**Background**
A regional school authority is tendering for a two-wheeled AI camera robot for programming lessons. Pupils aged ten and up will send it around floor courses, map the course with a rotating lidar and stream pictures of cards laid on the floor. The robots live in shared storage and are handled daily.

**Goals**
- Drive at 0.25 m/s or more, with commanded moves resolved to 1 mm or finer.
- Carry 100 g of pupils' parts in an open tray.
- Drive for 0.65 h without a stop, with the lidar on.
- Climb 10 degree slopes and cross 2 mm mat edges, loaded or empty.
- Scan level, loaded or empty, at 70 to 100 mm above the floor, because course walls are 120 mm high. At least 280 degrees of the view must be clear.
- Centre the picture on the floor 100 to 200 mm ahead of the robot's nose.
- Let pupils lift the camera off without tools and use it alone.

**Constraints**
- Volume: 2,000 robots a year.
- Storage compartment: 150 mm long, 150 mm wide and 170 mm high, camera fitted.
- Mass: 650 g at most without payload.
- A pupil may press down on the camera with 15 N; nothing may then touch the turning lidar.
- Robot and camera charge from the schools' USB-C leads, whose plug bodies measure 12.35 x 6.5 mm.
- Three outlets for 5 V hobby servos, with three pins at 2.54 mm, must be reachable without opening the robot.
- Plastic enclosing the driving battery must be flame class V-0.
- Use is indoors, on dry, dusty hard floors and short carpet.
- The maker builds classroom electronics and has a small moulding shop. Assembly is by hand with screwdrivers, and there is no automated line or alignment fixture.

The designer's answer:

**What the floor asks of the wheels**

I start with the slope. At the 650 g limit plus 100 g of payload, climbing 10 degrees while gaining 0.5 m/s² takes 0.75 × (9.81 × 0.174 + 0.5) = 1.65 N. On a 33 mm wheel radius that is 1.65 × 0.033 / 2 = 0.027 N m for each wheel.

A small gearmotor with an encoder would supply this on less current. But each 2 degrees of gear play is 1.2 mm at the tread, which already exceeds the 1 mm the pupils are promised. I choose two direct-drive steppers of 35 mm frame and 20 mm length. A full step of 1.8 degrees moves the tread 1.04 mm, slightly too coarse, so the drivers halve it to 0.52 mm. Chopped at 0.42 A, the motor holds 0.048 N m and should run with 0.038, against the 0.027 needed before any caster's drag. At 90 rpm the robot does 0.31 m/s. The price is that no encoder notices a lost step.

The motor also sets the wheel size. From the axle down through the motor, its bracket and the shell to the belly is 24.5 mm. A 50 mm wheel would leave 0.5 mm under the belly; a 66 mm wheel leaves 8.5 mm.

The motors stand back to back in a 1.5 mm steel channel, which keeps their shafts in line without a fixture. Mounting them on the shells would be worse: the seam is at 30 mm and the axle at 33 mm, so each motor would straddle two mouldings. The motors' own ball bearings carry the wheels. A brass adapter locks on each shaft's flat and drives the rim through a 12 mm hexagon; one M4 screw holds the wheel.

**Keeping the scan level**

Empty and without ballast, the centre of mass lies about 3 mm behind the axle. The ballast described below brings it 1.5 mm ahead, but a slope still tips the robot back. With 100 g in the nose tray, 43 mm ahead of the axle, it moves further in front. One caster would therefore let the robot tip one way or the other. Two rigid casters would lift the tyres at the foot of a slope. So the front ball is rigid and sets the level, and the rear one rides on a sprung arm. The front ball sits 50 mm ahead of the axle, the rear one 33.5 mm behind it.

A 10 degree slope asks the rear ball to rise about 33.5 × tan 10° = 5.9 mm; the arm allows 6.8 mm. The spring is 0.11 N/mm and is compressed 11.1 mm on a level floor, so it presses with 1.2 N, and with 2 N at full rise. Without its ballast the robot weighs about 560 g, or 5.5 N. With the front ball at 33.5 mm too, that ball would carry 1.2 − 5.5 × 3 / 33.5 = 0.7 N empty, and 2.0 N loaded.

That would be weak at a mat edge. A 12 mm ball at a 2 mm edge needs a push of 1.12 times its load. Loaded, this would be 2.2 N, which asks 0.036 N m of each motor and a grip of about 0.66. I couldn't promise that from standstill on a dusty floor. A larger ball would climb better, but would take height from the flat cell above it. So I keep the 12 mm ball and set it 50 mm ahead of the axle. Loaded, and with the ballast, it carries (1.2 × 33.5 − 5.5 × 3 + 1 × 43 + 0.65 × 40) / 50 = 1.85 N. The push is then 2.07 N, which asks 0.034 N m of each motor and a grip of about 0.51, to be tested on dust. Empty, the ball carries 1.0 N and the push is 1.1 N, with 4.0 N on the tyres.

**Stacking the lidar and the camera**

With the lidar on top of the camera, the scan plane would be above 130 mm and miss the 120 mm walls. With the camera in the nose, it would occupy the payload tray and look at the floor only about 84 mm ahead if pitched down 30 degrees. So the lidar sits on a deck board above the motors, with its scan plane at 88 mm, and the camera stands over it on a bridge. Pitched down 30 degrees from 118 mm, the optical axis meets the floor 142 mm ahead of the nose.

Corner posts would cut the view in four places, two of them forward. I use two posts behind the lidar, each with its stiffening rib in its own shadow. Each hides about 20 degrees, leaving 320 clear. Under 15 N on the camera, some 36 mm ahead of the ribs, the bending stress at the post feet is about 10 MPa, counting the ribs alone, or 13 MPa from its front edge. Deflection matters more. If the platform cleared the turret by only 1.6 mm, I estimate that about 18 N over the camera's button would close that gap, and less would do it at the camera's front edge, where the lever is longer: 18 × 36 / 47 = 13.8 N, under the 15 N asked. So the platform clears the turret by 3.6 mm. Its posts are 2 mm longer for that, and closing the gap at the front edge takes about 13.8 × 3.6 / 1.6 × 34.6 / 36.6 = 29 N. This must be tested on the first mouldings.

The camera has its own cell, radio and charging socket, so no cable ties it down. It lies in a wedge cradle, where magnets hold it and a small key seats it the right way up. The cradle sits on the platform in the same manner.

**Cell, boards and leads**

A flat 1,300 mAh cell fits under the tray, with 1 mm over it to swell. It stores 3.7 × 1.3 = 4.8 Wh; at 6.8 W that is 0.71 h on paper, which leaves a little for the low-cell cut-off. The main board fills the tail. Its rear corners are open from above for the switch, the mode button and the three servo headers.

The cell's plug has two contacts a pole, good for 6 A. The worst draw is 4.1 A, with stalled servos, behind a 5 A fuse. The leads to the motors, cell and deck have different plugs for different jobs. The deck link is 100 mm long, so it can be plugged in plain view before the deck goes down. Lidar, steppers, cells, lens module, balls and magnets are bought.

**Making 2,000 a year**

This volume repays moulds for the shaped plastic pieces. The shells are PC-ABS of V-0 grade with 2 mm walls and 1 degree of draft, parted at the seam. The upper shell's shaft slots open downward, so it drops over the fitted motors. The bridge and cradle are PC-ABS, and the rims and camera case ABS. The caster cups are acetal, because the balls slide in them. The tyres are moulded natural rubber, bonded at their beads. A laser cuts the bracket, the caster keeper and the four ballast plates from the same 1.5 mm sheet, and the bracket is then bent twice. The adapters are turned from 12 mm hexagon bar, which gives the driving flats free.

Assembly builds up from the lower shell: casters, ballast plates, motors on their bracket, cell, main board and leads. The upper shell follows, then the deck with lidar and bridge, the wheels, the cradle and the camera. Four screws hold the shells together, and the cell's tape peels, so a worn cell can be replaced.

**Check against the brief**

- Size: met, 132 x 127 x 150 mm in 150 x 150 x 170 mm.
- Mass: not settled: an estimated 630 g with the ballast and leads leaves only 20 g in hand; to be weighed. Aluminium hex adapters would save about 20 g if needed.
- Speed and resolution: met, 0.31 m/s (0.25 asked) and 0.52 mm (1 asked).
- Payload: the tray holds 100 g; met on level floors.
- Running time: not shown: 0.65 × 6.8 = 4.4 Wh is 92% of a new cell, before cut-off and ageing. To be tested on an aged cell; if it falls short, the drivers must chop lower on level floors.
- 10 degree slope: the arm's travel suffices, and each motor has 0.011 N m left for the casters' drag, which is to be tested. With payload, only about 7.15 − 2 − 2.4 = 2.8 N rests on the tyres at the slope's foot, so the climb asks a grip of at most 7.15 × sin 10° / 2.8 = 0.44 before the casters' drag. Grip is to be tested; if the tyres slip, the rear spring must be softer and longer. Empty, with the weight an estimated 42 mm up, the climb asks 5.5 × (42 × sin 10° + 3 × cos 10°) / 33.5 = 1.7 N of the rear ball. The spring gives 1.2 N when level, so without ballast the nose would lift and the robot would lean back on the rear arm. Four steel plates are therefore screwed under the nose's floor, as the cell fills the room above. They weigh 66 g together, 40 mm ahead of the axle, and keep the nose down at a steady speed: lying 18 mm up, they take some 0.65 × (40 × cos 10° − 18 × sin 10°) / 33.5 = 0.7 N off the 1.7 N, which leaves 1.0 N against the spring's 1.2 N. A centre of mass 1 mm further back would use up nearly all of that margin, so it must be measured. Gaining 0.5 m/s² asks (0.56 × 42 + 0.066 × 18) × 0.5 / 33.5 = 0.37 N more and would lift the nose again. So when the inertial sensor reports a slope, the controller must keep the gain below 0.1 m/s², which is to be tested.
- 2 mm edge: promising empty, to be tested. With 100 g, a start from standstill asks a grip of 0.51 and leaves each motor 0.038 − 0.034 = 0.004 N m for the casters' drag, so I don't promise it without a run-up until it is tested on dust. If it fails there, the front ball must be larger and the cell and tray above it higher, as the running time can't spare a thinner cell. A step above 3 mm meets the rigid caster cup before the ball, and will probably stop the robot.
- Scan: met, 88 mm high (70 to 100 asked) and 320 degrees clear (280 asked). On a flat floor it stands level loaded or empty; hard acceleration is to be tested, and must stay below 2 m/s², where the empty robot's nose lifts.
- Picture centre: met, 142 mm ahead of the nose (100 to 200 asked).
- Camera lifts off without tools and works alone: met; only magnets hold it, and its cell gives 0.22 / 0.25 = 0.88 h on paper.
- 15 N on the camera: met by estimate, as it takes about 29 N at the front edge to close the gap; to be tested on the first mouldings.
- USB-C: met; the openings are 13.2 x 7.4 mm in the body and at least 12.6 x 6.8 mm in the camera.
- Servo outlets: met, three, sharing a 1 A limit.
- Flame class: V-0 material in both shells; the rating at their thinnest walls, about 0.9 mm at the seam, is to be confirmed. The camera's small cell sits in ordinary ABS. The demand covers only the driving battery. Pupils hold this one in their hands, but it stores just 3.7 × 0.22 = 0.8 Wh and has its own protection board, so the ABS can stay.
- Volume and hand assembly: not shown yet; moulding hours and assembly time, with 44 screws a robot, are to be worked out and tested. The clinch nuts must come pressed into the bracket.
- Dust and short carpet: to be tested; the caster cups run 3 mm above the floor.

design.py (build123d, millimetres) builds the pieces and their assembly, and ends with product, the parts list, where each made piece names the folder of its shop programs. Its other words: bodies: what moves as one, the first standing still; joins: how the copies of a body hold; joints: a tree, each at 0 in the pose drawn; holds_by: the pair that keeps a setting, or hand, or load; stops: copies that meet at the end of a range; rolls: how it runs on the floor; springs: their two ends; cables: drawn only; order: each copy with the way it comes from, and how far; show: about six seconds of the product at work; slack: loose by nature, but captive; along: threaded on before the wire is fixed; carries: the load of its use; yearly: how many are made in a year; spec: the ratings, loads, sizes and flows of such a product; drives: what moves each axis; tools: tool points with their payload. Part 1 of 3:

FILE: design.py
"""Two-wheeled lidar teaching robot with a cube camera. x points to the nose, y to the left, z up."""
import collections
import functools
import math

from build123d import *


# Mouldings
DRAFT, FINE_DRAFT, SHUT_OFF = 1.0, 0.5, 5.0
WALL = 2.0
INSIDE_R, ROOT_R = WALL / 2, WALL / 4  # where walls meet, and at a rib's root
GATE_W, GATE_RELIEF_W, GATE_ROOM = 4.0, 6.0, 0.7  # a trimmed gate stands up to 0.5 proud
BOSS_D, PILOT_D, CLEAR_D, HEAD_ROOM_D = 4.6, 1.6, 2.3, 4.3  # for 2 mm thread-forming screws
SMALL_BOSS_D, SMALL_PILOT_D, SMALL_CLEAR_D = 4.0, 1.3, 2.0  # for 1.7 mm thread-forming screws
MAGNET_D, MAGNET_T, MAGNET_POCKET_D = 6.0, 1.0, 6.2
MAGNET_Y = 10.4
LEAD_IN = 0.8

# Wheels; z of a wheel's pieces runs outward from the middle of the tread
TYRE_R, TYRE_W, TRACK = 33.0, 27.0, 100.0
AXLE_Z = TYRE_R
CROWN_DROP, SHOULDER_R, TYRE_WALL = 0.3, 2.0, 2.4
TREAD_PITCHES, TREAD_DEPTH, GROOVE_W = 23, 0.9, 1.0
GROOVES = (2.1, 7.3)
SLASH = ((-2.8, 3.6), (2.8, 7.3))  # ends: round the tread, across it
NOTCH = ((-0.8, 9.4), (1.4, 14.0))
SLASH_W, TREAD_PHASE = 1.3, 8
FINE_LINE, SIDEWALL_LINE_R = (0.5, 0.2), 30.2  # width, depth
RIM_R, RIM_W, RIM_LIP_Z, BEAD_R, BEAD_Z = 26.5, 26.0, 12.6, 24.5, 11.6
WELL_R, BARREL_R = 23.0, 21.3
LIP_FLAT, LIP_DISH, NIB_R = 1.6, 2.1, 0.5
SPOKES, SPOKE_W, SPOKE_PHASE = 7, 2.8, 11
SPOKE_BACK, SPOKE_FACE = 3.0, 8.0
HUB_R, HUB_END, HUB_SOCKET, HUB_FLOOR, HUB_SEAT = 9.0, -10.0, -3.5, 1.5, 3.5
HEX_AF, HEX_PLAY = 12.0, 0.15  # 12 mm model-car wheel hexagon
ADAPTER_L, ADAPTER_D, ADAPTER_HEX_L, ADAPTER_BORE_L, SET_SCREW_Z = 18.0, 11.8, 5.5, 9.0, 4.0

# Body
BODY_W, NOSE_X, TAIL_X, END_BOW = 61.0, 61.0, -70.7, 3.0
NOSE_R, TAIL_R, CREST_R = 6.0, 3.0, 2.5
SEAM_Z, SEAM_GAP, LIP_H, LIP_T, LIP_PLAY = 30.0, 0.3, 1.5, 0.95, 0.2
NOSE_Z, HUMP_Z, TAIL_Z = 42.0, 57.5, 46.2
UPPER_SIDE = ((-43, TAIL_Z, 4), (-35, HUMP_Z, CREST_R), (14, HUMP_Z, CREST_R), (23, NOSE_Z, 7))  # x, z, radius
FLOOR_Z, BELLY_Z, TAIL_FLOOR_Z = 20.5, 8.5, 25.0  # belly under the motors
NOSE_FLOOR_Z = 20.9
LOWER_SIDE = ((-62, TAIL_FLOOR_Z, 1), (-59, FLOOR_Z, CREST_R), (-25, FLOOR_Z, 1), (-15.5, BELLY_Z, CREST_R), (15.5, BELLY_Z, CREST_R), (25, NOSE_FLOOR_Z, 1))
EDGE, LOWER_EDGE = 1.3, 1.8
TRAY_X, TRAY_W, TRAY_Z, TRAY_WALL, TRAY_FRONT = 20.1, 41.0, 33.4, 1.7, 3.0
TRAY_RIM_R, TRAY_FLOOR_R = 1.0, 0.6
TRAY_NOTCH_W, TRAY_LIP_Z, TRAY_MAGNET_X = 33.0, 35.7, 42.8
WINDOW_X, WINDOW_Y, LEDGE_Z = -48.0, 14.0, 38.5  # the left window mirrors the right
NOSE_SCREWS, NOSE_SEAT_Z = [(43.0, s * 25.8) for s in (-1, 1)], 39.8
TAIL_SCREWS, TAIL_SEAT_Z = [(-42.5, s * 24.0) for s in (-1, 1)], 33.8
SHAFT_SLOT_W = 7.0
USB_WINDOW = (12.6, 6.8)  # passes a USB-C plug's 12.35 x 6.5 overmould
LAMPS, PIPE_D, PIPE_FLANGE_D = [(-59.0, s * 6.0) for s in (-1, 1)], 2.5, 4.4
VENT_W, VENT_L = 1.6, 24.0
VENTS, FLOOR_VENT_L = [(-43.0, s * y) for s in (-1, 1) for y in (13.4, 17.0)], 16.0
INLETS, INLET_L, OUTLETS_X = [(19.5, 4.0 * k) for k in (-1, 0, 1)], 5.0, (-21, -1, 3)

# Steppers, NEMA 14: four M3 on a 26 mm square, 22 mm pilot, 5 mm shaft
MOTOR_W, MOTOR_L, MOTOR_CORNER, MOTOR_Y = 35.0, 20.0, 3.5, 24.5
MOTOR_PITCH, MOTOR_PILOT_D, MOTOR_TAP_L, MOTOR_CLEAR_D = 26.0, 22.0, 4.5, 3.4
SHAFT_D, SHAFT_L, SHAFT_FLAT = 5.0, 17.0, 2.0
MOTOR_LEAD_Z = -16.0
MOTOR_ROOM = 0.8  # to the upper shell; a 35.2 frame, the pilot, the bends and the lap take 0.55 of it
BRACKET_T, BRACKET_Z, FOOT_W, PILOT_HOLE_D, KEYHOLE_W = 1.5, BELLY_Z + 2.8, 27.0, MOTOR_PILOT_D + 0.3, 6.0
FOOT_SCREWS, CLINCH_HOLE_D = [(x * 8.0, y * 14.5) for x in (-1, 1) for y in (-1, 1)], 4.2  # M3 clinch nuts

# Casters: the centre of mass lies 1.5 mm ahead of the axle, too little for a slope, so a second one, on a sprung arm, runs under the tail
BALL_D, FRONT_CASTER_X, CASTER_X, CASTER_H = 12.0, 50.0, 33.5, NOSE_FLOOR_Z  # the front ball ahead of the axle, the rear one behind it
CUP_D, CUP_BORE_D, CUP_LIP_Z = 15.8, 12.4, 3.0
CASTER_SCREW_Y, CASTER_BOSS_L, CASTER_PLATE_T = 12.0, 4.0, 1.5
BALLAST_X, BALLAST_PLATES, BALLAST_PLAY = 26.0, 4, 0.5  # rear edge, count, room round the front caster
SEAT_D, SEAT_HEAD_H, SEAT_GRIP = 13.3, 3.0, 0.1
SEAT_FLAT_X = SEAT_D / 2 - GATE_ROOM
ARM_L, ARM_Z, ARM_W, ARM_T, PIVOT_D, PIVOT_PLAY = 28.0, 17.0, 10.0, 2.8, 3.0, 0.2
ARM_DROP, ARM_RISE = 1, 13.5  # degrees: the ball drops 0.5, too little to hook on an edge, and rises 6.8; the foot of a 10 degree slope asks 5.6
PIVOT_X, SADDLE = -CASTER_X - ARM_L, (7.0, 2.0)  # length, thickness
KEEPER_Z, KEEPER_REACH, KEEPER_W, KEEPER_R = ARM_Z - (PIVOT_D + PIVOT_PLAY) / 2, 11.5, 31.0, 2.0
ARM_WELL_W, ARM_WELL_L, ARM_WELL_Z = CUP_D + 2, 31.5, 25.5
# 0.11 N/mm: the spring presses with 1.2 N on a level floor, which keeps the front ball down to 2 m/s2, and with 2 N at the end of its rise,
# when the tyres still carry 2.6 N of the robot's 6.2
SPRING_D, SPRING_WIRE, SPRING_COILS, SPRING_FREE, SPRING_FOOT, SPRING_TOP = 7.6, 0.45, 9, 25.5, 13.6, 28.0

# Cell in the nose: a 44 long pouch and its protection board, with 1 mm over it to swell
CELL_X, CELL_SIZE, CELL_GUARD_L, CELL_PLAY, PAD_T = 38.0, (36.0, 46.0, 7.0), 2.0, 0.8, 0.5
PAD_X, PAD_SIZE, PAD_R, RIB_T = 41.0, (28.0, 40.0), 2.0, 1.2

# Main board and what stands on it
BOARD_Z, BOARD_T, BOARD_FRONT_X, BOARD_GAP = 35.6, 1.6, -24.5, 0.4
BOARD_TOP = BOARD_Z + BOARD_T
BOARD_SCREWS = [(-63.8, s * 25.4) for s in (-1, 1)]
Series = collections.namedtuple("Series", "pitch ends width height mated offset hole")
PH, PH_SMT_RISE = Series(2.0, 3.9, 4.5, 6.0, 8.0, 0.55, 0.75), 0.6  # JST PH, 2 A a contact
XH = Series(2.5, 4.9, 5.75, 7.0, 9.8, 0.5, 0.95)  # JST XH, 3 A a contact
MOTOR_PINS, LIDAR_PINS, LINK_PINS, CELL_PINS = 4, 4, 5, 5  # no plug fits a socket of another job on its board
PLUG_GRIP = 0.04
SOCKET_X, MOTOR_SOCKET_Y, LINK_SOCKET_Y, CELL_SOCKET_Y = -28.5, {-1: -5.9, 1: 18.3}, 6.2, -19.5
POWER_SWITCH_AT, KNOB_AT = (-60.5, -16.6), (-56.0, -23.5)
HEADER_PITCH, SERVO_HEADERS = 2.54, [(-54.0, 18.2 + 3.8 * k) for k in range(3)]
USB_SIZE, USB_X = (8.94, 6.8, 3.26), -65.0  # USB-C receptacle
TACT_H, STEM_D, STEM_H, KEY_TRAVEL = 2.4, 2.5, 5.0, 0.25
KNOB_D, KNOB_Z, KNOB_H, KNOB_GRIP = 5.6, 3.0, 3.6, 0.26

# Deck and lidar
DECK_Z, DECK_T, DECK_W, DECK_X = 60.8, 1.6, 54.0, (-40.5, 10.7)
DECK_TOP = DECK_Z + DECK_T
DECK_NOTCH = (-19.0, 0.0, 3.2)  # from x, to x, depth
DECK_TAB = (-46.0, 21.6)  # x and half width, behind the posts
DECK_SCREWS = [(7.7, s * 24.2) for s in (-1, 1)]
TAB_SCREWS, DECK_RESTS = [(-43.0, s * 13.0) for s in (-1, 1)], [(-33.0, s * 19.0) for s in (-1, 1)]
LIDAR_SOCKET_AT, LINK_X = (-25.5, -24.4), -10.0
LIDAR_X, LIDAR_W, LIDAR_R, LIDAR_BASE_H, LIDAR_H = -11.8, 38.0, 4.5, 21.0, 33.0
TURRET_D, TURRET_FOOT, SCAN_H, TURRET_ANGLE = 33.6, 18.5, 25.5, -69
LIDAR_PITCH, LIDAR_TAP_L = 28.0, 5.0
LIDAR_PORT, LIDAR_PORT_Z, LIDAR_PIN_PITCH = (7.5, 4.0, 3.2), 4.0, 1.25

# Bridge and cradle
PLATFORM_X, PLATFORM_L, PLATFORM_W, PLATFORM_Z, PLATFORM_H, PLATFORM_WALL = -19.6, 40.0, 42.4, 99.0, 9.5, 1.8
PLATFORM_NOTCH_W, PLATFORM_LIP_Z = 24.0, 102.0
POST_X, POST_Y, POST_T, POST_W, POST_TOP = -37.0, 21.1, 3.0, 12.2, 103.5
POST_RIB_X, POST_RIB_Y, POST_RIB_T = (-37.9, -42.5), 19.7, 2.8  # within the posts' own 40 degrees of the scan
POST_SCREWS, POST_PILOT_L = [(x, s * POST_RIB_Y) for s in (-1, 1) for x in POST_RIB_X], 9.5
POST_PEGS, PEG_D = [(POST_X, s * 24.9) for s in (-1, 1)], 1.3
CRADLE_Z, CRADLE_L, CRADLE_W, CRADLE_WALL = PLATFORM_Z + WALL, 36.0, 38.3, 1.6
CHEEK_TOP, CHEEK_KNEE_X, CHEEK_FRONT_Z = 122.3, -15.5, 116.0
CRADLE_LIP_Z, CRADLE_NOTCH_W, CRADLE_NOTCH_Z = 113.3, 26.4, 107.0
SEAT_MAGNET_X = -15.6
CRADLE_KEY_X, CRADLE_KEY = -30.0, (1.2, 16.0, 4.0)
CRADLE_PLAY, CRADLE_SEAT_R = 0.2, 0.7  # the seat's corners clear the camera's 0.8 edge

# Camera; z of its pieces runs along the optical axis from the front, y up
CAMERA_AT, CAMERA_TILT = (-0.8, 0, 117.9), 30
CAM_W, CAM_H, CAM_L, CAM_R, CAM_WALL, CAM_BACK_L = 34.4, 35.0, 34.2, 6.5, 1.5, 3.4
CAM_SEAM, CAM_SEAM_GAP = CAM_BACK_L - CAM_L, 0.2
FACE_T, FACE_INSET, RING_D, RING_H = 1.2, 1.7, 19.0, 0.9
LENS_D, LENS_FRONT, LENS_EAR_X = 14.0, -0.6, 11.0
IR_LAMPS = [(x * 10.5, y * 10.5) for x in (-1, 1) for y in (-1, 1)]
BUTTON_D, BUTTON_Z, BUTTON_FLANGE_D, BUTTON_FLANGE_T = 12.6, -12.7, 14.8, 1.0
BUTTON_FLOAT = 0.3  # the roof is relieved over the flange, so that no tolerance holds the switch down
MIC_AT, PINHOLE_AT = (9.3, -6.2), (7.7, -28.6)
CAM_VENT_L, CAM_VENT_PITCH = 3.0, 4.3
CAM_VENT_ROWS = ((5.3, -22.5, 5, 1.0), (2.4, -24.6, 5, 1.5), (-1.1, -26.8, 6, 1.5), (-4.6, -24.6, 5, 1.5), (-7.5, -22.5, 5, 1.0))  # y, first z, count, width
CAM_BOARD, CAM_BOARD_T, CAM_BOARD_Z = (30.0, 28.8), 1.0, -14.4
CAM_BOARD_FRONT = CAM_BOARD_Z + CAM_BOARD_T
CAM_SCREWS, CAM_SCREW_SEAT = [(s * 12.0, s * 5.6) for s in (-1, 1)], CAM_BOARD_Z - 1.2
CAM_CELL, CAM_CELL_Y = (17.0, 20.0, 9.0), 4.2  # an 18 long pouch and its protection board
CAM_MAGNETS_Z, CAM_KEY_Z, CAM_KEY, CAM_KEY_PLAY = (-25.0, -8.0), -16.5, (6.0, 3.0, 0.9), 0.25  # the key's width, length and height
CAM_POST_D, CHARGE_LAMP_AT = 6.2, (-12.7, 6.7, PINHOLE_AT[1] + 2.4)
CAM_USB_Y, CAM_USB_L = -10.8, 15.0  # upright USB-C receptacle
CAM_MODULE_Y, CAM_SOCKET_Y, SHUTTER_Y = 0.6, 11.8, 12.7
CAM_MODULE_W, CAM_MODULE_H, ANTENNA_Z = 15.4, 2.4, -25.0
CAM_GATE_X = 7.5  # the housing's gate, on its bottom at the seam

BASE = (Align.CENTER, Align.CENTER, Align.MIN)
CUT = Mode.SUBTRACT
CAMERA = Plane(CAMERA_AT, x_dir=(0, 1, 0), z_dir=(math.cos(math.radians(CAMERA_TILT)), 0, -math.sin(math.radians(CAMERA_TILT)))).location


# ---------------------------------------------------------------- features

def lean(height, angle=DRAFT):
    """How far a drafted wall leans over a height."""
    return abs(height) * math.tan(math.radians(angle))


def prism(outline, z0, z1, taper=DRAFT, mode=Mode.ADD):
    """Extrudes an outline from z0 to z1; it narrows on the way by its draft."""
    faces = [face if face.normal_at().Z > 0 else -face for face in outline.faces()]
    solid = extrude(Sketch(faces), amount=abs(z1 - z0), taper=taper, mode=Mode.PRIVATE)
    add((solid if z1 > z0 else solid.mirror(Plane.XY)).moved(Pos(0, 0, z0)), mode=mode)


def pegs(places, d, z0, z1, taper=FINE_DRAFT, mode=Mode.ADD):
    """Round bosses or holes, d across at z0, that narrow towards z1."""
    with Locations(*[Location((x, y, z0), (0 if z1 > z0 else 180, 0, 0)) for x, y in places]):
        if taper:
            Cone(d / 2, d / 2 - lean(z1 - z0, taper), abs(z1 - z0), align=BASE, mode=mode)
        else:
            Cylinder(d / 2, abs(z1 - z0), align=BASE, mode=mode)


def holes(places, d, z0, z1):
    pegs(places, d, z0, z1, 0, CUT)


def pads(places, length, width, radius=0.0):
    """Rectangles with round corners."""
    with BuildSketch() as outline:
        with Locations(*places):
            RectangleRounded(length, width, radius) if radius else Rectangle(length, width)
    return outline.sketch


def polygon(corners, plane=Plane.XY, inset=0.0):
    """A closed outline through corners (u, v) or (u, v, radius)."""
    with BuildSketch(plane) as outline:
        with BuildLine():
            Polyline(*[c[:2] for c in corners], close=True)
        make_face()
        for u, v, radius in (c for c in corners if len(c) == 3):
            fillet(outline.vertices().sort_by_distance((u, v, 0))[0], radius)
        if inset:
            offset(amount=-inset, kind=Kind.INTERSECTION)
    return outline.sketch


def turned(corners, mode=Mode.ADD):
    """Revolves a section of corners (r, z) about z."""
    revolve(polygon(corners, Plane.XZ), Axis.Z, mode=mode)


def key_socket(across, z0, z1, taper=0):
    with BuildSketch() as hexagon:
        RegularPolygon(across / 2, 6, major_radius=False)
    prism(hexagon.sketch, z0, z1, taper, CUT)


def both_sides(corners):
    """Completes a half outline by its mirror image in u."""
    return [*corners, *[(-c[0], *c[1:]) for c in reversed(corners)]]


def finger_notch(width, z, top, x0, x1):
    """A notch with sloping sides and round corners through a front wall."""
    half = [(width / 2 - 0.8, z, 2), (width / 2, top + 0.01, 1.2), (width / 2 + 2, top + 0.3), (width / 2 + 2, top + 1)]
    extrude(polygon(both_sides(half), Plane.YZ.offset(x0)), amount=x1 - x0, dir=(1, 0, 0), mode=CUT)


def corners_of(room):
    """The sharp outer edges of a room, which become inside corners of the piece that it is cut from."""
    sides = collections.defaultdict(list)
    for face in room.faces():
        for edge in face.edges():
            sides[edge].append(face.normal_at(edge @ 0.5))
    sharp = [(edge, pair[0] - pair[-1]) for edge, pair in sides.items() if pair[0].get_angle(pair[-1]) > 30]
    return ShapeList(edge for edge, across in sharp if not room.is_inside(edge @ 0.5 + 0.05 * across))


def row(count, pitch):
    return [(k - (count - 1) / 2) * pitch for k in range(count)]


def square(pitch):
    return [(x, y) for x in row(2, pitch) for y in row(2, pitch)]


# ---------------------------------------------------------------- wheels

def make_tyre():
    half, floor = TYRE_W / 2, TYRE_R - TREAD_DEPTH
    inner = half - TYRE_WALL
    with BuildPart() as tyre:
        with BuildSketch(Plane.XZ) as section:
            with BuildLine():
                ThreePointArc((TYRE_R - CROWN_DROP, -half), (TYRE_R, 0), (TYRE_R - CROWN_DROP, half))
                side = [(TYRE_R - CROWN_DROP, half), (RIM_R + 1.5, half), (RIM_R + 0.1, RIM_W / 2 - 0.3), (RIM_R + 0.1, BEAD_Z), (BEAD_R, BEAD_Z),
                        (BEAD_R, BEAD_Z - TYRE_WALL), (RIM_R + 0.5, BEAD_Z - TYRE_WALL), (RIM_R + 2.2, inner - 0.3), (TYRE_R - TYRE_WALL - 0.3, inner - 1.2)]
                Polyline(*side, *[(r, -z) for r, z in reversed(side)])
            make_face()
            fillet(section.vertices().group_by(Axis.X)[-1], SHOULDER_R)
            with Locations(*[(floor + 1, s * z) for z in GROOVES for s in (-1, 1)]):
                Rectangle(2, GROOVE_W, mode=CUT)
            # Fine lines round the crown and round each sidewall.
            width, depth = FINE_LINE
            with Locations((TYRE_R, 0)):
                Rectangle(2 * depth, width, mode=CUT)
            with Locations(*[(SIDEWALL_LINE_R, s * half) for s in (-1, 1)]):
                Rectangle(width, 2 * depth, mode=CUT)
        revolve(axis=Axis.Z)
        # A slash and a shoulder notch on each side, in a V, once a pitch.
        with BuildPart(mode=Mode.PRIVATE) as pitch:
            for (start, end), radius in ((SLASH, floor - 0.2), (NOTCH, floor - 0.5)):
                with BuildSketch(Plane.YZ.offset(radius)):
                    for s in (-1, 1):
                        a, b = Vector(start[0], s * start[1]), Vector(end[0], s * end[1])
                        SlotCenterPoint((a + b) / 2, b, SLASH_W)
                extrude(amount=2)
        with PolarLocations(0, TREAD_PITCHES):
            add(pitch.part, mode=CUT)
    return tyre.part


def spoke_window():
    """The openings between the spokes, each with a nib on the barrel."""
    with BuildSketch() as window:
        Circle(BARREL_R - 0.8)
        Circle(HUB_R + 0.2, mode=CUT)
        with PolarLocations(RIM_R / 2, SPOKES):
            Rectangle(RIM_R, SPOKE_W, mode=CUT)
        fillet([v for v in window.vertices() if math.hypot(v.X, v.Y) < HUB_R + 1], 2.4)
        fillet([v for v in window.vertices() if math.hypot(v.X, v.Y) > BARREL_R - 1], 1.0)
        with PolarLocations(BARREL_R - 0.8, SPOKES, 180 / SPOKES):
            Circle(NIB_R, mode=CUT)
    return window.sketch


def make_rim():
    half = RIM_W / 2
    with BuildPart() as rim:
        # Spoke disc and barrel, with a lip and a bead seat at each end.
        turned([(HUB_R - 0.5, SPOKE_BACK), (HUB_R - 0.5, SPOKE_FACE), (BARREL_R, SPOKE_FACE), (BARREL_R + 0.1, half - LIP_DISH), (RIM_R - LIP_FLAT, half),
                (RIM_R - 0.5, half), (RIM_R, RIM_LIP_Z), (RIM_R, BEAD_Z), (BEAD_R, BEAD_Z), (BEAD_R, 9), (WELL_R, 7.5), (WELL_R, -6), (BEAD_R, -8.5), (BEAD_R, -BEAD_Z),
                (RIM_R, -BEAD_Z), (RIM_R, -RIM_LIP_Z), (RIM_R - 0.4, -half), (WELL_R + 0.4, -half), (WELL_R - 0.4, -9), (BARREL_R, -6.5), (BARREL_R - 0.2, SPOKE_BACK)])
        prism(spoke_window(), SPOKE_FACE, SPOKE_BACK, 2, CUT)
        # Dished hub with a collar round the screw's head.
        turned([(2.25, HUB_END), (2.25, HUB_SEAT), (4.1, HUB_SEAT), (4.2, 6), (5.1, 6), (5.3, 5), (HUB_R - 0.5, SPOKE_FACE), (HUB_R - 0.2, SPOKE_FACE),
                (HUB_R, SPOKE_BACK), (HUB_R - 0.3, HUB_END)])
        # Hexagon socket behind a round lead-in
        key_socket(HEX_AF + HEX_PLAY + 2 * lean(HUB_FLOOR - HUB_END, FINE_DRAFT), HUB_END, HUB_FLOOR, FINE_DRAFT)
        turned([(0, HUB_END), (7.3, HUB_END), (7.2, HUB_SOCKET - 0.8), (HEX_AF / 2 - 0.2, HUB_SOCKET + 0.5), (0, HUB_SOCKET + 0.5)], CUT)
    return rim.part


def make_hex_adapter():
    """Locks on the motor's shaft and drives the rim by its hexagon"""
    with BuildPart() as adapter:
        with BuildSketch():
            RegularPolygon(HEX_AF / 2, 6, major_radius=False)
        extrude(amount=ADAPTER_L)
        shoulder, corner = ADAPTER_L - ADAPTER_HEX_L, HEX_AF / 2 + 1.2
        turned([(SHAFT_D / 2 + 0.3, 0), (ADAPTER_D / 2 - 0.4, 0), (ADAPTER_D / 2, 0.4), (ADAPTER_D / 2, shoulder), (corner, shoulder), (corner, ADAPTER_L - 1.2),
                (HEX_AF / 2, ADAPTER_L), (2, ADAPTER_L), (2, ADAPTER_BORE_L + 0.3), (SHAFT_D / 2, ADAPTER_BORE_L), (SHAFT_D / 2, 0.3)], Mode.INTERSECT)
        with Locations(Location((0, 0, SET_SCREW_Z), (-90, 0, 0))):
            Cylinder(1.5, ADAPTER_D, align=BASE, mode=CUT)
    return adapter.part


# ---------------------------------------------------------------- body

def body_plan(inset=0.0):
    """The body's outline at the seam."""
    y = BODY_W / 2
    with BuildSketch() as plan:
        with BuildLine():
            nose = ThreePointArc((NOSE_X - END_BOW, -y), (NOSE_X, 0), (NOSE_X - END_BOW, y))
            tail = ThreePointArc((TAIL_X + END_BOW, y), (TAIL_X, 0), (TAIL_X + END_BOW, -y))
            Line(nose @ 1, tail @ 0)
            Line(tail @ 1, nose @ 0)
        make_face()
        fillet(plan.vertices().group_by(Axis.X)[-1], NOSE_R)
        fillet(plan.vertices().group_by(Axis.X)[0], TAIL_R)
        if inset:
            offset(amount=-inset)
    return plan.sketch


@functools.cache
def half_body(side, inset=0.0):
    """The solid above (1) or below (-1) the seam; with an inset, the room inside it."""
    corners = [(x, z, r + INSIDE_R if inset and r == CREST_R else r) for x, z, r in (UPPER_SIDE if side > 0 else LOWER_SIDE)]
    rim, past = SEAM_Z + side * (SEAM_GAP / 2 if not inset else -2), SEAM_Z - side * 10
    profile = [(TAIL_X - 5, past), (TAIL_X - 5, corners[0][1]), *corners, (NOSE_X + 5, corners[-1][1]), (NOSE_X + 5, past)]
    with BuildPart() as half:
        prism(body_plan(inset), rim, HUMP_Z + 1 if side > 0 else BELLY_Z - 1)
        extrude(polygon(profile, Plane.XZ, inset), amount=BODY_W, both=True, mode=Mode.INTERSECT)
        if not inset:
            walls = [f for f in half.faces() if abs(f.normal_at().Z) < 0.05]
            edges = [e for f in walls for e in f.edges() if min(abs(v.Z - SEAM_Z) for v in e.vertices()) > 1]
            chamfer(edges, EDGE) if side > 0 else fillet(edges, LOWER_EDGE)
    return half.part


def tray_outline(grown):
    with BuildSketch() as tray:
        add(body_plan(TRAY_FRONT - grown))
        with Locations((TRAY_X - grown, 0)):
            Rectangle(NOSE_X, TRAY_W + 2 * grown, align=(Align.MIN, Align.CENTER), mode=Mode.INTERSECT)
        fillet(tray.vertices().group_by(Axis.X)[-1], 1.0 + grown)
        fillet(tray.vertices().group_by(Axis.X)[0], 2.5 + grown)
    return tray.sketch


def rear_windows(grown=0.0):
    """The two open corners of the tail, over the main board."""
    return pads([(WINDOW_X - 15, s * (WINDOW_Y + 15)) for s in (-1, 1)], 30 + 2 * grown, 30 + 2 * grown, 1.0 + grown)


def usb_window(x):
    with BuildSketch(Plane.YZ.offset(x)) as window:
        with Locations((0, BOARD_TOP + USB_SIZE[2] / 2)):
            RectangleRounded(USB_WINDOW[0] + 0.6, USB_WINDOW[1] + 0.6, 2.0)
    return window.sketch


def shaft_slot():
    """Passes a motor's shaft; its sides lean, since the mould's halves shut on them"""
    r, foot = SHAFT_SLOT_W / 2, SEAM_Z - 1
    return polygon(both_sides([(r + lean(AXLE_Z - foot, SHUT_OFF), foot), (r - lean(r, SHUT_OFF), AXLE_Z + r, 3)]), Plane.XZ)


def wall_bosses(places, d):
    """Bosses that run into the side wall next to them."""
    return pads([(x, y + math.copysign(3, y)) for x, y in places], d, d + 6, d / 2 - 0.1)


def make_upper_shell():
    with BuildPart() as room:
        add(half_body(1, WALL))
        # The tray's tub and the walls round the windows hang from the roof.
        tub = lean(HUMP_Z - TRAY_Z)
        prism(pads([(TRAY_X + 25, 0)], 50 + 2 * (TRAY_WALL + tub), TRAY_W + 2 * (TRAY_WALL + tub), 2.5 + TRAY_WALL), HUMP_Z, TRAY_Z - WALL, mode=CUT)
        prism(rear_windows(WALL), HUMP_Z, BOARD_TOP + BOARD_GAP, mode=CUT)
        fillet([e for e in corners_of(room.part) if e.bounding_box().max.Z > LEDGE_Z], INSIDE_R)
        # The slope is relieved round the motors' upper front corners
        front, knee = MOTOR_W / 2 + MOTOR_ROOM, AXLE_Z + MOTOR_W / 2 - MOTOR_CORNER + MOTOR_ROOM / 2
        relief = [(0, SEAM_Z), (front + lean(knee - SEAM_Z), SEAM_Z), (front, knee), (front - MOTOR_CORNER, knee + MOTOR_CORNER), (0, knee + MOTOR_CORNER)]
        extrude(polygon(relief, Plane.XZ), amount=MOTOR_Y + BRACKET_T + MOTOR_ROOM, both=True)
        # Screw bosses
        prism(pads(NOSE_SCREWS, HEAD_ROOM_D + 3.2, 10), NOSE_Z, NOSE_SEAT_Z - 1.8, mode=CUT)
        prism(wall_bosses(NOSE_SCREWS, BOSS_D + 0.2), NOSE_Z, SEAM_Z + LIP_H, FINE_DRAFT, CUT)
        pegs(TAIL_SCREWS, BOSS_D + 0.2, TAIL_Z + 4, BOARD_TOP, mode=CUT)
        pegs(DECK_SCREWS, SMALL_BOSS_D, HUMP_Z, HUMP_Z - 3, mode=CUT)
    with BuildPart() as shell:
        add(half_body(1))
        # Tray with a blended rim and floor.
        prism(tray_outline(lean(HUMP_Z - TRAY_Z)), HUMP_Z, TRAY_Z, mode=CUT)
        cut = shell.edges(Select.LAST)
        floor = [e for e in cut if e.bounding_box().max.Z < TRAY_Z + 0.1]
        rim = [e for e in cut if e.bounding_box().min.Z > NOSE_Z - 0.1 and e.bounding_box().max.Z < HUMP_Z - 5 and max(abs(v.Y) for v in e.vertices()) < TRAY_W / 2 + 1]
        fillet(rim, TRAY_RIM_R)
        fillet([shell.edges().sort_by_distance(e.center())[0] for e in floor], TRAY_FLOOR_R)
        # Standoffs for the deck, the rear ones webbed to the slope, and a rest under the toe of each post
        pegs(DECK_SCREWS, SMALL_BOSS_D, HUMP_Z - 1, DECK_Z)
        pegs(TAB_SCREWS, BOSS_D + 0.4, TAIL_Z - 1, DECK_Z)
        prism(pads([(x + 4.5, y) for x, y in TAB_SCREWS], 9, RIB_T + 0.2), TAIL_Z - 1, HUMP_Z - 1, FINE_DRAFT)
        prism(pads(DECK_RESTS, RIB_T + 0.2, 8), HUMP_Z - 1, DECK_Z, FINE_DRAFT)
        add(room.part, mode=CUT)
        # The tray's notch and two magnet pockets.
        finger_notch(TRAY_NOTCH_W, TRAY_LIP_Z, NOSE_Z, NOSE_X - 6, NOSE_X + 1)
        with BuildPart(mode=CUT):
            prism(pads([(NOSE_X, 0)], 12, TRAY_NOTCH_W - 2.4), TRAY_LIP_Z - EDGE, TRAY_LIP_Z + 1, 0)
            prism(body_plan(), TRAY_LIP_Z - EDGE, TRAY_LIP_Z + 1, 45, CUT)
        holes([(TRAY_MAGNET_X, s * MAGNET_Y) for s in (-1, 1)], MAGNET_POCKET_D, TRAY_Z - MAGNET_T, TRAY_Z + 1)
        # Windows: the outer wall stays as a low ledge.
        prism(rear_windows(lean(HUMP_Z - LEDGE_Z)), HUMP_Z, LEDGE_Z, mode=CUT)
        with BuildPart(mode=CUT):
            prism(rear_windows(), BOARD_TOP, LEDGE_Z + 0.5, 0)
            add(half_body(1, WALL), mode=Mode.INTERSECT)
        for s in (-1, 1):
            bevel = [(s * (WINDOW_Y - EDGE - 0.1), TAIL_Z), (s * WINDOW_Y, TAIL_Z - EDGE - 0.1), (s * WINDOW_Y, TAIL_Z)]
            extrude(polygon(bevel, Plane.YZ.offset(WINDOW_X - 1)), amount=WINDOW_X - TAIL_X, dir=(-1, 0, 0), mode=CUT)
        # Rebate of the lapped seam, deeper than the lip so that the screws clamp the bosses; slots for the motor shafts
        with BuildPart(mode=CUT):
            prism(body_plan(LIP_T), SEAM_Z, SEAM_Z + LIP_H + LIP_PLAY, 0)
            prism(body_plan(WALL + 2 * LIP_PLAY), SEAM_Z, SEAM_Z + LIP_H + LIP_PLAY, 0, CUT)
        extrude(shaft_slot(), amount=BODY_W, both=True, mode=CUT)
        # Openings for the deck link, the motors' warm air, the charging plug and the light pipes
        prism(pads([(LINK_X, 0)], 10, 17, 1.5), HUMP_Z + 1, HUMP_Z - WALL - 1, 0, CUT)
        prism(pads([(x, 0) for x in OUTLETS_X], VENT_W, VENT_L, 0.7), HUMP_Z + 1, HUMP_Z - WALL - 1, 0, CUT)
        extrude(usb_window(TAIL_X - 1), amount=WALL + 2, mode=CUT)
        holes(LAMPS, PIPE_D + 0.2, TAIL_Z - WALL - 1, TAIL_Z + 1)
        # Screw holes.
        holes(NOSE_SCREWS, HEAD_ROOM_D, NOSE_SEAT_Z, NOSE_Z + 1)
        pegs(NOSE_SCREWS, CLEAR_D + 0.1, SEAM_Z + LIP_H, NOSE_SEAT_Z, mode=CUT)
        holes(TAB_SCREWS, PILOT_D, DECK_Z - 7.5, DECK_Z)
        pegs(TAB_SCREWS, CLEAR_D + 0.3, TAIL_Z - WALL - 1, DECK_Z - 9, mode=CUT)
        holes(TAIL_SCREWS, PILOT_D, BOARD_TOP, BOARD_TOP + 6)
        holes(DECK_SCREWS, SMALL_PILOT_D, DECK_Z - 5.2, DECK_Z)
    return shell.part


def caster_screws(x):
    return [(x, s * CASTER_SCREW_Y) for s in (-1, 1)]


def arm_well(grown=0.0):
    """The room in the floor into which the rear caster rises"""
    with BuildSketch() as well:
        with Locations((-CASTER_X - (ARM_WELL_L - ARM_WELL_W) / 2, 0)):
            SlotOverall(ARM_WELL_L + 2 * grown, ARM_WELL_W + 2 * grown)
    return well.sketch


def make_lower_shell():
    floor, rim = FLOOR_Z + WALL, SEAM_Z - SEAM_GAP / 2
    with BuildPart() as room:
        add(half_body(-1, WALL))
        prism(body_plan(WALL + LIP_PLAY), SEAM_Z + 2, BELLY_Z, mode=Mode.INTERSECT)
        fillet([e for e in corners_of(room.part) if e.center().Z < SEAM_Z], INSIDE_R)
        # Hood over the rear caster and its spring
        with BuildPart(mode=CUT) as hood:
            prism(arm_well(WALL), FLOOR_Z - 3, ARM_WELL_Z + WALL)
            fillet(hood.edges().group_by(Axis.Z)[-1], INSIDE_R + WALL)
        fillet([e for e in corners_of(room.part) if e.center().Z < SEAM_Z], INSIDE_R)
        pegs([(-CASTER_X, 0)], SPRING_D + 2 * WALL + 0.6, ARM_WELL_Z, SPRING_TOP + WALL - 0.4, DRAFT, CUT)
        # Pads for the motor bracket, the fence round the cell, and webs from the bosses to the wall
        pegs(FOOT_SCREWS, 9.5, BELLY_Z, BRACKET_Z, DRAFT, CUT)
        prism(pads([(CELL_X + 5, s * (CELL_SIZE[1] + CELL_PLAY + RIB_T + 0.1) / 2) for s in (-1, 1)], 30, RIB_T + 0.1), FLOOR_Z, floor + 3, FINE_DRAFT, CUT)
        prism(pads([(CELL_X - (CELL_SIZE[0] + RIB_T + 0.8) / 2, s * 13) for s in (-1, 1)], RIB_T + 0.3, 10), BELLY_Z + 3, floor + 4, FINE_DRAFT, CUT)
        prism(wall_bosses(NOSE_SCREWS, BOSS_D + 0.2), FLOOR_Z, rim - 0.5, FINE_DRAFT, CUT)
        prism(pads([(x, y + math.copysign(4, y)) for x, y in TAIL_SCREWS], 4.4, 3), FLOOR_Z, rim - 0.5, FINE_DRAFT, CUT)
        prism(pads([(x - 2, y + math.copysign(2, y)) for x, y in BOARD_SCREWS], 6, 6), FLOOR_Z, rim - 0.5, FINE_DRAFT, CUT)
        prism(pads([(BOARD_FRONT_X - 8, 0)], RIB_T + 0.1, BODY_W), FLOOR_Z, floor + 3, FINE_DRAFT, CUT)
    with BuildPart() as shell:
        add(half_body(-1))
        # Lip of the lapped seam, relieved under the shafts
        prism(body_plan(LIP_T + LIP_PLAY), rim, SEAM_Z + LIP_H, 0)
        # Saddles for the rear caster's arm, and bosses for their keeper
        with BuildPart():
            prism(pads([(PIVOT_X, s * (ARM_W + SADDLE[1] + 2 * PIVOT_PLAY) / 2) for s in (-1, 1)], *SADDLE), TAIL_FLOOR_Z + 0.5, KEEPER_Z, FINE_DRAFT)
            r = (PIVOT_D + PIVOT_PLAY) / 2
            notch = both_sides([(r + 0.05, KEEPER_Z - 1), (r, ARM_Z + r, r - 0.05)])
            extrude(polygon(notch, Plane.XZ.shift_origin((PIVOT_X, 0, 0))), amount=ARM_W, both=True, mode=CUT)
        pegs(caster_screws(PIVOT_X), BOSS_D + 0.2, TAIL_FLOOR_Z + 0.5, KEEPER_Z)
        holes(caster_screws(PIVOT_X), PILOT_D, KEEPER_Z, KEEPER_Z + 7.5)
        add(room.part, mode=CUT)
        prism(pads([(0, 0)], SHAFT_SLOT_W + 0.4, BODY_W + 2), rim, SEAM_Z + LIP_H + 1, 0, CUT)
        # Bosses for the shells, the board and the front caster
        pegs(NOSE_SCREWS, BOSS_D, floor - 1, SEAM_Z + LIP_H)
        pegs(TAIL_SCREWS, HEAD_ROOM_D + 3.4, floor - 1, BOARD_Z)
        pegs(BOARD_SCREWS, SMALL_BOSS_D + 0.2, TAIL_FLOOR_Z + 1, BOARD_Z)
        pegs(caster_screws(FRONT_CASTER_X), BOSS_D, CASTER_H + 1.2, CASTER_H - CASTER_BOSS_L)
        holes(caster_screws(FRONT_CASTER_X), PILOT_D, CASTER_H - CASTER_BOSS_L, CASTER_H + 1.05)
        # A ring enters the front caster's cup and bears on its seat
        pegs([(FRONT_CASTER_X, 0)], SEAT_D, CASTER_H, ARM_Z, DRAFT)
        pegs([(FRONT_CASTER_X, 0)], SEAT_D - 2.8, ARM_Z, CASTER_H, DRAFT, CUT)
        # The rear caster's well, and the pocket for its spring
        with BuildPart(mode=CUT) as well:
            prism(arm_well(0.1), FLOOR_Z - 3, ARM_WELL_Z)
            fillet(well.edges().group_by(Axis.Z)[-1], INSIDE_R)
        pegs([(-CASTER_X, 0)], SPRING_D + 1.0, ARM_WELL_Z, SPRING_TOP, 5, CUT)
        # The nose bosses are bored through: the ballast's screws enter them from below
        pegs(NOSE_SCREWS, PILOT_D + 0.1, SEAM_Z + LIP_H, NOSE_FLOOR_Z, mode=CUT)
        pegs(TAIL_SCREWS, HEAD_ROOM_D + 0.3, FLOOR_Z - 1, TAIL_SEAT_Z, mode=CUT)
        holes(TAIL_SCREWS, CLEAR_D, TAIL_SEAT_Z, BOARD_Z)
        holes(BOARD_SCREWS, SMALL_PILOT_D, BOARD_Z - 6, BOARD_Z)
        with Locations(*[Location((x, y, BELLY_Z), (180, 0, 0)) for x, y in FOOT_SCREWS]):
            CounterSinkHole(1.7, 3.36, BRACKET_Z - BELLY_Z + 1, 90)
        # Slots that let out the board's heat and the sounder's tones
        prism(pads(VENTS, FLOOR_VENT_L, VENT_W, 0.7), FLOOR_Z - 1, floor + 1, 0, CUT)
        # Cool air enters between the motors and the cell
        prism(pads(INLETS, INLET_L, VENT_W + 0.4, 0.7), BELLY_Z, floor + 1, DRAFT, CUT)
    return shell.part


def make_light_pipe():
    """Brings a lamp's light from the main board to the tail's roof; z = 0 is the roof's outside."""
    length = TAIL_Z - BOARD_TOP - 1.5
    with BuildPart() as pipe:
        turned([(0, 0.2), (PIPE_D / 2 - 0.3, 0.2), (PIPE_D / 2, -0.1), (PIPE_D / 2, -WALL), (PIPE_FLANGE_D / 2, -WALL), (PIPE_FLANGE_D / 2, -WALL - 1.1), (PIPE_D / 2, -WALL - 1.1),
                (PIPE_D / 2 - 0.15, -length), (0, -length)])
    return pipe.part


def cup_outside(top):
    turned([(0, top), (CUP_D / 2 + 0.2, top), (CUP_D / 2, BALL_D / 2 + 1, 4), (BALL_D / 2 + 0.3, CUP_LIP_Z), (0, CUP_LIP_Z)])


def cup_inside(top, d):
    """The ball's room, whose lip keeps it captive, and a taper of d for the seat's head."""
    r, shoulder = CUP_BORE_D / 2, ARM_Z - SEAT_HEAD_H
    turned([(0, BALL_D / 2), (r, BALL_D / 2), (r + 0.1, shoulder), (d / 2 - lean(SEAT_HEAD_H), shoulder), (d / 2, ARM_Z), (d / 2 + lean(top + ARM_T - ARM_Z), top + ARM_T), (0, top + ARM_T)], CUT)
    with Locations((0, 0, BALL_D / 2)):
        Sphere(r, mode=CUT)


def make_caster_holder():
    """Cup for the front ball, with an ear for a screw on each side; z = 0 is the floor."""
    plate, socket = CASTER_H - CASTER_PLATE_T, CASTER_H - CASTER_BOSS_L
    ears = caster_screws(0)
    with BuildPart() as holder:
        cup_outside(CASTER_H)
        prism(pads([(0, 0)], 6, 2 * CASTER_SCREW_Y), CASTER_H, plate, 0)
        pegs(ears, BOSS_D + 2.8, CASTER_H, socket - CASTER_PLATE_T, DRAFT)
        prism(pads([(0, 0)], 5.4, 2 * CASTER_SCREW_Y), CASTER_H, socket - CASTER_PLATE_T)
        cup_inside(CASTER_H, SEAT_D + 0.1)
        pegs([(0, 0)], SEAT_D + 0.4, CASTER_H, ARM_Z - SEAT_HEAD_H - 0.2, DRAFT, CUT)
        pegs(ears, BOSS_D + 0.2, CASTER_H, socket, mode=CUT)
        holes(ears, CLEAR_D, socket - CASTER_PLATE_T, socket)
    return holder.part


def make_caster_arm():
    """Cup for the rear ball on an arm, whose pivot turns in the lower shell's saddles; z = 0 is the floor"""
    pivot_l = ARM_W + 2 * (PIVOT_PLAY + SADDLE[1] + 0.5)
    with BuildPart() as arm:
        cup_outside(ARM_Z)
        with Locations((-ARM_L, 0, ARM_Z)):
            Box(ARM_L - 2, ARM_W, ARM_T, align=(Align.MIN, Align.CENTER, Align.CENTER))
            Cylinder(PIVOT_D / 2, pivot_l, rotation=(90, 0, 0))
        cup_inside(ARM_Z, SEAT_D - SEAT_GRIP)
    return arm.part


def make_caster_seat():
    """Plug in each cup: the ball runs in its hollow end. In front the body rests on its head; behind, the spring stands in it"""
    r, head, foot, shoulder = BALL_D / 2, SEAT_D / 2, BALL_D - 2.2, ARM_Z - SEAT_HEAD_H
    with BuildPart() as seat:
        turned([(0, foot), (r, foot), (r + 0.1, shoulder), (head - 0.3, shoulder), (head - lean(SEAT_HEAD_H - 0.4), shoulder + 0.4), (head, ARM_Z),
                (SPRING_D / 2 + 0.9, ARM_Z), (SPRING_D / 2 + 0.2, SPRING_FOOT), (0, SPRING_FOOT)])
        with Locations((0, 0, r - 0.2)):
            Sphere(r + 0.2, mode=CUT)
        # A flat keeps the gate off the cup's bore.
        prism(pads([(SEAT_FLAT_X - SEAT_D, 0)], 2 * SEAT_D, 2 * SEAT_D), ARM_Z, foot, mode=Mode.INTERSECT)
    return seat.part


def keeper_ends():
    """Behind and ahead of the pivot."""
    return -SADDLE[0] / 2, KEEPER_REACH


def make_caster_keeper():
    """Steel plate that closes the saddles; the arm drops onto its front edge"""
    rear, front = keeper_ends()
    with BuildPart() as keeper:
        prism(pads([((rear + front) / 2, 0)], front - rear, KEEPER_W, KEEPER_R), -BRACKET_T, 0, 0)
        holes(caster_screws(0), CLEAR_D, -BRACKET_T, 0)
    return keeper.part


def make_ballast_plate():
    """Steel plate under the nose, open round the front caster; a stack of them keeps the nose down on slopes"""
    cup, ear = CUP_D + 0.4 + 2 * BALLAST_PLAY, BOSS_D + 2.8 + 2 * BALLAST_PLAY
    with BuildSketch() as outline:
        add(body_plan(WALL))
        with Locations((BALLAST_X, 0)):
            Rectangle(NOSE_X, BODY_W, align=(Align.MIN, Align.CENTER), mode=Mode.INTERSECT)
        with Locations((FRONT_CASTER_X, 0)):
            SlotOverall(2 * CASTER_SCREW_Y + ear, ear, rotation=90, mode=CUT)
        with Locations((FRONT_CASTER_X - cup / 2, 0)):
            Rectangle(NOSE_X, cup, align=(Align.MIN, Align.CENTER), mode=CUT)
    with BuildPart() as plate:
        prism(outline.sketch, -BRACKET_T, 0, 0)
        holes(NOSE_SCREWS, CLEAR_D, -BRACKET_T, 0)
    return plate.part


def make_caster_spring():
    with BuildPart() as spring:
        pegs([(0, 0)], SPRING_D, 0, SPRING_TOP - SPRING_FOOT, 0)
        holes([(0, 0)], SPRING_D - 2 * SPRING_WIRE, 0, SPRING_TOP - SPRING_FOOT)
    return spring.part


# ---------------------------------------------------------------- drives

def motor_outline(corner):
    with BuildSketch() as outline:
        Rectangle(MOTOR_W, MOTOR_W)
        chamfer(outline.vertices(), corner)
    return outline.sketch


def make_stepper():
    """End bells, stator stack and lead outlet; the face is z = 0. Windings and the two ball bearings are not drawn"""
    with BuildPart() as motor:
        prism(motor_outline(MOTOR_CORNER), 0, -6.5, 0)
        prism(motor_outline(MOTOR_CORNER + 1.5), -6.5, -13, 0)
        prism(motor_outline(MOTOR_CORNER), -13, -MOTOR_L, 0)
        pegs([(0, 0)], MOTOR_PILOT_D - 0.05, 0, 2, 0)
        with Locations((-MOTOR_W / 2, 0, MOTOR_LEAD_Z)):
            Box(2, 3, 6)
        holes([(0, 0)], SHAFT_D + 0.06, 2, -MOTOR_L)
        holes(square(MOTOR_PITCH), 3, 0, -MOTOR_TAP_L)
        holes([(0, 0)], 21, -5.5, -14)
    return motor.part


def make_stepper_rotor():
    with BuildPart() as rotor:
        r = SHAFT_D / 2 - 0.01
        turned([(0, 0.5 - MOTOR_L), (r, 0.5 - MOTOR_L), (r, -13.9), (10.3, -13.9), (10.3, -5.6), (r, -5.6), (r, SHAFT_L - 0.4), (r - 0.4, SHAFT_L), (0, SHAFT_L)])
        with Locations((0, SHAFT_FLAT, SHAFT_L)):
            Box(SHAFT_D, 1, 12, align=(Align.CENTER, Align.MIN, Align.MAX), mode=CUT)
    return rotor.part


def bracket_half_outline():
    """Corners (x, z) of the upright's right half, from the end of the bend upward."""
    half = MOTOR_W / 2
    return [(FOOT_W / 2, AXLE_Z - half + 0.5), (half, AXLE_Z - half + 4.5), (half, AXLE_Z + half - MOTOR_CORNER), (half - MOTOR_CORNER, AXLE_Z + half)]


def make_motor_bracket():
    """Steel channel that holds both motors in line; each shaft drops in through a keyhole."""
    top = AXLE_Z + MOTOR_W
    with BuildPart() as bracket:
        outside = [(MOTOR_Y + BRACKET_T, BRACKET_Z, 2 * BRACKET_T), (MOTOR_Y + BRACKET_T, top)]
        inside = [(MOTOR_Y, top), (MOTOR_Y, BRACKET_Z + BRACKET_T, BRACKET_T)]
        extrude(polygon(both_sides(outside + inside), Plane.YZ), amount=MOTOR_W, both=True)
        extrude(polygon(both_sides([(FOOT_W / 2, BRACKET_Z - 1), *bracket_half_outline()]), Plane.XZ), amount=BODY_W, both=True, mode=Mode.INTERSECT)
        with BuildSketch(Plane.XZ):
            with Locations((0, AXLE_Z)):
                Circle(PILOT_HOLE_D / 2)
                Rectangle(KEYHOLE_W, MOTOR_W, align=(Align.CENTER, Align.MIN))
                with Locations(*square(MOTOR_PITCH)):
                    Circle(MOTOR_CLEAR_D / 2)
        extrude(amount=BODY_W, both=True, mode=CUT)
        holes(FOOT_SCREWS, CLINCH_HOLE_D, BRACKET_Z, BRACKET_Z + BRACKET_T)
    return bracket.part


def pouch(size):
    """A pouch cell with its protection board taped to the -y end."""
    width, length, thickness = size
    with BuildPart() as cell:
        with Locations((0, CELL_GUARD_L / 2, 0)):
            Box(width, length - CELL_GUARD_L, thickness, align=BASE)
        fillet(cell.edges(), 1.2)
        prism(pads([(0, CELL_GUARD_L - length / 2)], width - 3, 2 * CELL_GUARD_L), 1.3, thickness - 1.3, 0)
    return cell.part


def make_cell():
    return pouch(CELL_SIZE)


def make_cell_pad():
    with BuildPart() as pad:
        prism(pads([(0, 0)], *PAD_SIZE, PAD_R), 0, PAD_T, 0)
    return pad.part


# ---------------------------------------------------------------- boards and what is soldered to them

def socket_pins(x, y, count, along, series=PH):
    """The pins of a socket whose body is centred on x, y."""
    return [(x + u, y + series.offset) if along == "x" else (x - series.offset, y + u) for u in row(count, series.pitch)]


def make_main_board():
    with BuildPart() as board:
        with BuildSketch():
            add(body_plan(WALL + BOARD_GAP))
            with Locations((BOARD_FRONT_X, 0)):
                Rectangle(100, BODY_W, align=(Align.MAX, Align.CENTER), mode=Mode.INTERSECT)
        extrude(amount=BOARD_T)
        holes(BOARD_SCREWS, SMALL_CLEAR_D, 0, BOARD_T)
        holes(TAIL_SCREWS, CLEAR_D, 0, BOARD_T)
        for y, count, series in (*[(y, MOTOR_PINS, PH) for y in MOTOR_SOCKET_Y.values()], (LINK_SOCKET_Y, LINK_PINS, PH), (CELL_SOCKET_Y, CELL_PINS, XH)):
            holes(socket_pins(SOCKET_X, y, count, "y", series), series.hole, 0, BOARD_T)
        holes([(x + u, y) for x, y in SERVO_HEADERS for u in row(3, HEADER_PITCH)], 1.0, 0, BOARD_T)
        holes([(POWER_SWITCH_AT[0] + u, POWER_SWITCH_AT[1]) for u in row(3, HEADER_PITCH)], 0.8, 0, BOARD_T)
    return board.part


def lidar_screws():
    return [(LIDAR_X + x, y) for x, y in square(LIDAR_PITCH)]

def make_deck_board():
    (rear, front), y, (start, end, depth), (tab_x, tab_y) = DECK_X, DECK_W / 2, DECK_NOTCH, DECK_TAB
    tab = [(rear, tab_y + 2, 1), (tab_x, tab_y, 1.5), (tab_x, -tab_y, 1.5), (rear, -tab_y - 2, 1)]
    with BuildPart() as board:
        prism(polygon([(rear, -y, 1), (start, -y, 0.6), (start, depth - y, 1), (end, depth - y, 1), (end, -y, 0.6), (front, -y, 2), (front, y, 2), (rear, y, 1), *tab]), 0, DECK_T, 0)
        holes(DECK_SCREWS, SMALL_CLEAR_D, 0, DECK_T)
        holes(TAB_SCREWS + POST_SCREWS + lidar_screws(), CLEAR_D, 0, DECK_T)
        holes(POST_PEGS, PEG_D + 0.2, 0, DECK_T)
        holes(socket_pins(*LIDAR_SOCKET_AT, LIDAR_PINS, "x"), PH.hole, 0, DECK_T)
    return board.part


def jst_socket(count, series=PH, through=True):
    """Top-entry socket with its keying slot and slit ends; the surface-mount kind is longer, wider and taller."""
    length, width, height = (count - 1) * series.pitch + series.ends, series.width, series.height
    with BuildPart() as socket:
        if through:
            Box(length, width, height, align=BASE)
            prism(pads([(0, 0)], length, 0.9), height / 2, height, 0, CUT)
            pegs(socket_pins(0, 0, count, "x", series), 0.6, 0, -3.2, 0)
        else:
            prism(pads([(0, 0)], length + 2.05, width + 0.5), -PH_SMT_RISE, height, 0)
        with Locations((0, 0, 1.5)):
            Box(length - 1.2, width - 1.2, height, align=BASE, mode=CUT)
        with Locations((0, width / 2, 2.5)):
            Box(length - 5, 2, height, align=BASE, mode=CUT)
    return socket.part


def jst_plug(count, series=PH):
    length, width = (count - 1) * series.pitch + series.ends, series.width
    with BuildPart() as plug:
        prism(pads([(0, 0)], length - 1.3, width - 1.2 + PLUG_GRIP), 1.5, series.height, 0)
        prism(pads([(0, 0)], length - 2.2, width - 1.2), series.height, series.mated, 0)
        prism(pads([(0, width / 2 - 0.5)], length - 5.4, 1), 3, series.mated, 0)
    return plug.part


def make_socket():
    return jst_socket(MOTOR_PINS)


def make_link_header():
    return jst_socket(LINK_PINS)


def make_link_socket():
    return jst_socket(LINK_PINS, through=False)


def make_cell_socket():
    return jst_socket(CELL_PINS, XH)


def make_plug():
    return jst_plug(MOTOR_PINS)


def make_link_plug():
    return jst_plug(LINK_PINS)


def make_cell_plug():
    return jst_plug(CELL_PINS, XH)


def make_servo_header():
    with BuildPart() as header:
        Box(3 * HEADER_PITCH, HEADER_PITCH, 2.5, align=BASE)
        prism(pads([(u, 0) for u in row(3, HEADER_PITCH)], 0.64, 0.64), -3, 8.5, 0)
    return header.part


def usb_receptacle(foot, length):
    """USB-C receptacle that runs from a plane to its 8.34 x 2.56 mouth."""
    with BuildPart() as socket:
        with BuildSketch(foot):
            RectangleRounded(USB_SIZE[0], USB_SIZE[2], 1.3)
        extrude(amount=length)
        with BuildSketch(foot.offset(length)):
            RectangleRounded(8.34, 2.56, 1.1)
            Rectangle(6.7, 0.7, mode=CUT)
        extrude(amount=-6.2, mode=CUT)
    return socket.part


def make_usb_socket():
    return usb_receptacle(Plane.XZ.shift_origin((0, 0, USB_SIZE[2] / 2)).offset(-USB_SIZE[1] / 2), USB_SIZE[1])


def make_camera_usb_socket():
    return usb_receptacle(Plane.XY, CAM_USB_L)


def make_power_switch():
    with BuildPart() as switch:
        Box(10, 2.5, 4.4, align=BASE)
        with Locations((0, 0, 2.4)):
            Box(4.1, 1.6, 2, align=BASE, mode=CUT)
        pegs([(u, 0) for u in row(3, HEADER_PITCH)], 0.6, 0, -3, 0)
    return switch.part


def make_power_slider():
    with BuildPart() as slider:
        with Locations((-1, 0, 2.45)):
            Box(2, 1.5, 4, align=BASE)
        fillet(slider.edges().group_by(Axis.Z)[-1], 0.4)
    return slider.part


def make_mode_switch():
    with BuildPart() as switch:
        Box(4.5, 4.5, TACT_H, align=BASE)
        holes([(0, 0)], STEM_D + 0.1, 0.8 - KEY_TRAVEL, TACT_H)
    return switch.part


def make_mode_stem():
    with BuildPart() as stem:
        pegs([(0, 0)], STEM_D, 0.8, STEM_H, 0)
    return stem.part


def make_knob():
    """Soft domed cap, pressed on the mode switch's stem."""
    r, socket = KNOB_D / 2, STEM_H - KNOB_Z
    with BuildPart() as knob:
        turned([(0, socket), ((STEM_D - KNOB_GRIP) / 2, socket), ((STEM_D - KNOB_GRIP) / 2, 0.3), (STEM_D / 2 + 0.25, 0), (r, 0), (r - 0.06, KNOB_H, 2.0), (0, KNOB_H)])
    return knob.part


# ---------------------------------------------------------------- lidar, bridge and cradle

def make_lidar_base():
    """Bought unit, drawn solid: its motor, bearings and optics lie inside"""
    with BuildPart() as base:
        prism(pads([(0, 0)], LIDAR_W, LIDAR_W, LIDAR_R), 0, LIDAR_BASE_H, 0)
        fillet(base.edges().group_by(Axis.Z)[-1], 0.6)
        # Seam under the top cover, and the cover's four sunk screws.
        with BuildSketch(Plane.XY.offset(LIDAR_BASE_H - 3.3)):
            Rectangle(LIDAR_W + 2, LIDAR_W + 2)
            RectangleRounded(LIDAR_W - 0.6, LIDAR_W - 0.6, LIDAR_R - 0.3, mode=CUT)
        extrude(amount=0.3, mode=CUT)
        corners = square(LIDAR_PITCH + 1.6)
        holes(corners, 4.2, LIDAR_BASE_H - 1.8, LIDAR_BASE_H)
        pegs(corners, 3.4, LIDAR_BASE_H - 1.8, LIDAR_BASE_H - 0.6, 15)
        for size in ((2, 0.5), (0.5, 2)):
            prism(pads(corners, *size), LIDAR_BASE_H - 1.3, LIDAR_BASE_H, 0, CUT)
        # Well and bearing bore of the turret, tapped feet, and the socket in the right side.
        holes([(0, 0)], TURRET_D + 1, TURRET_FOOT - 0.2, LIDAR_BASE_H)
        holes([(0, 0)], 8.06, 6, LIDAR_BASE_H)
        holes(square(LIDAR_PITCH), 2, 0, LIDAR_TAP_L)
        with Locations((0, (LIDAR_PORT[1] - LIDAR_W) / 2, LIDAR_PORT_Z)):
            Box(*LIDAR_PORT, mode=CUT)
    return base.part


def make_lidar_turret():
    r = TURRET_D / 2
    with BuildPart() as turret:
        turned([(0, 6.1), (4, 6.1), (4, TURRET_FOOT), (r, TURRET_FOOT), (r, LIDAR_H, 0.9), (r - 3.5, LIDAR_H), (r - 3.5, LIDAR_H - 0.3), (0, LIDAR_H - 0.3)])
        with BuildSketch(Plane.YZ.offset(r - 1.8)):
            with Locations((0, SCAN_H)):
                SlotOverall(8, 6, rotation=90)
        extrude(amount=3, mode=CUT)
        with Locations(Location((r - 1.8, 0, SCAN_H), (0, 90, 0))):
            Cone(2.6, 1.2, 0.9, align=BASE)
    return turret.part
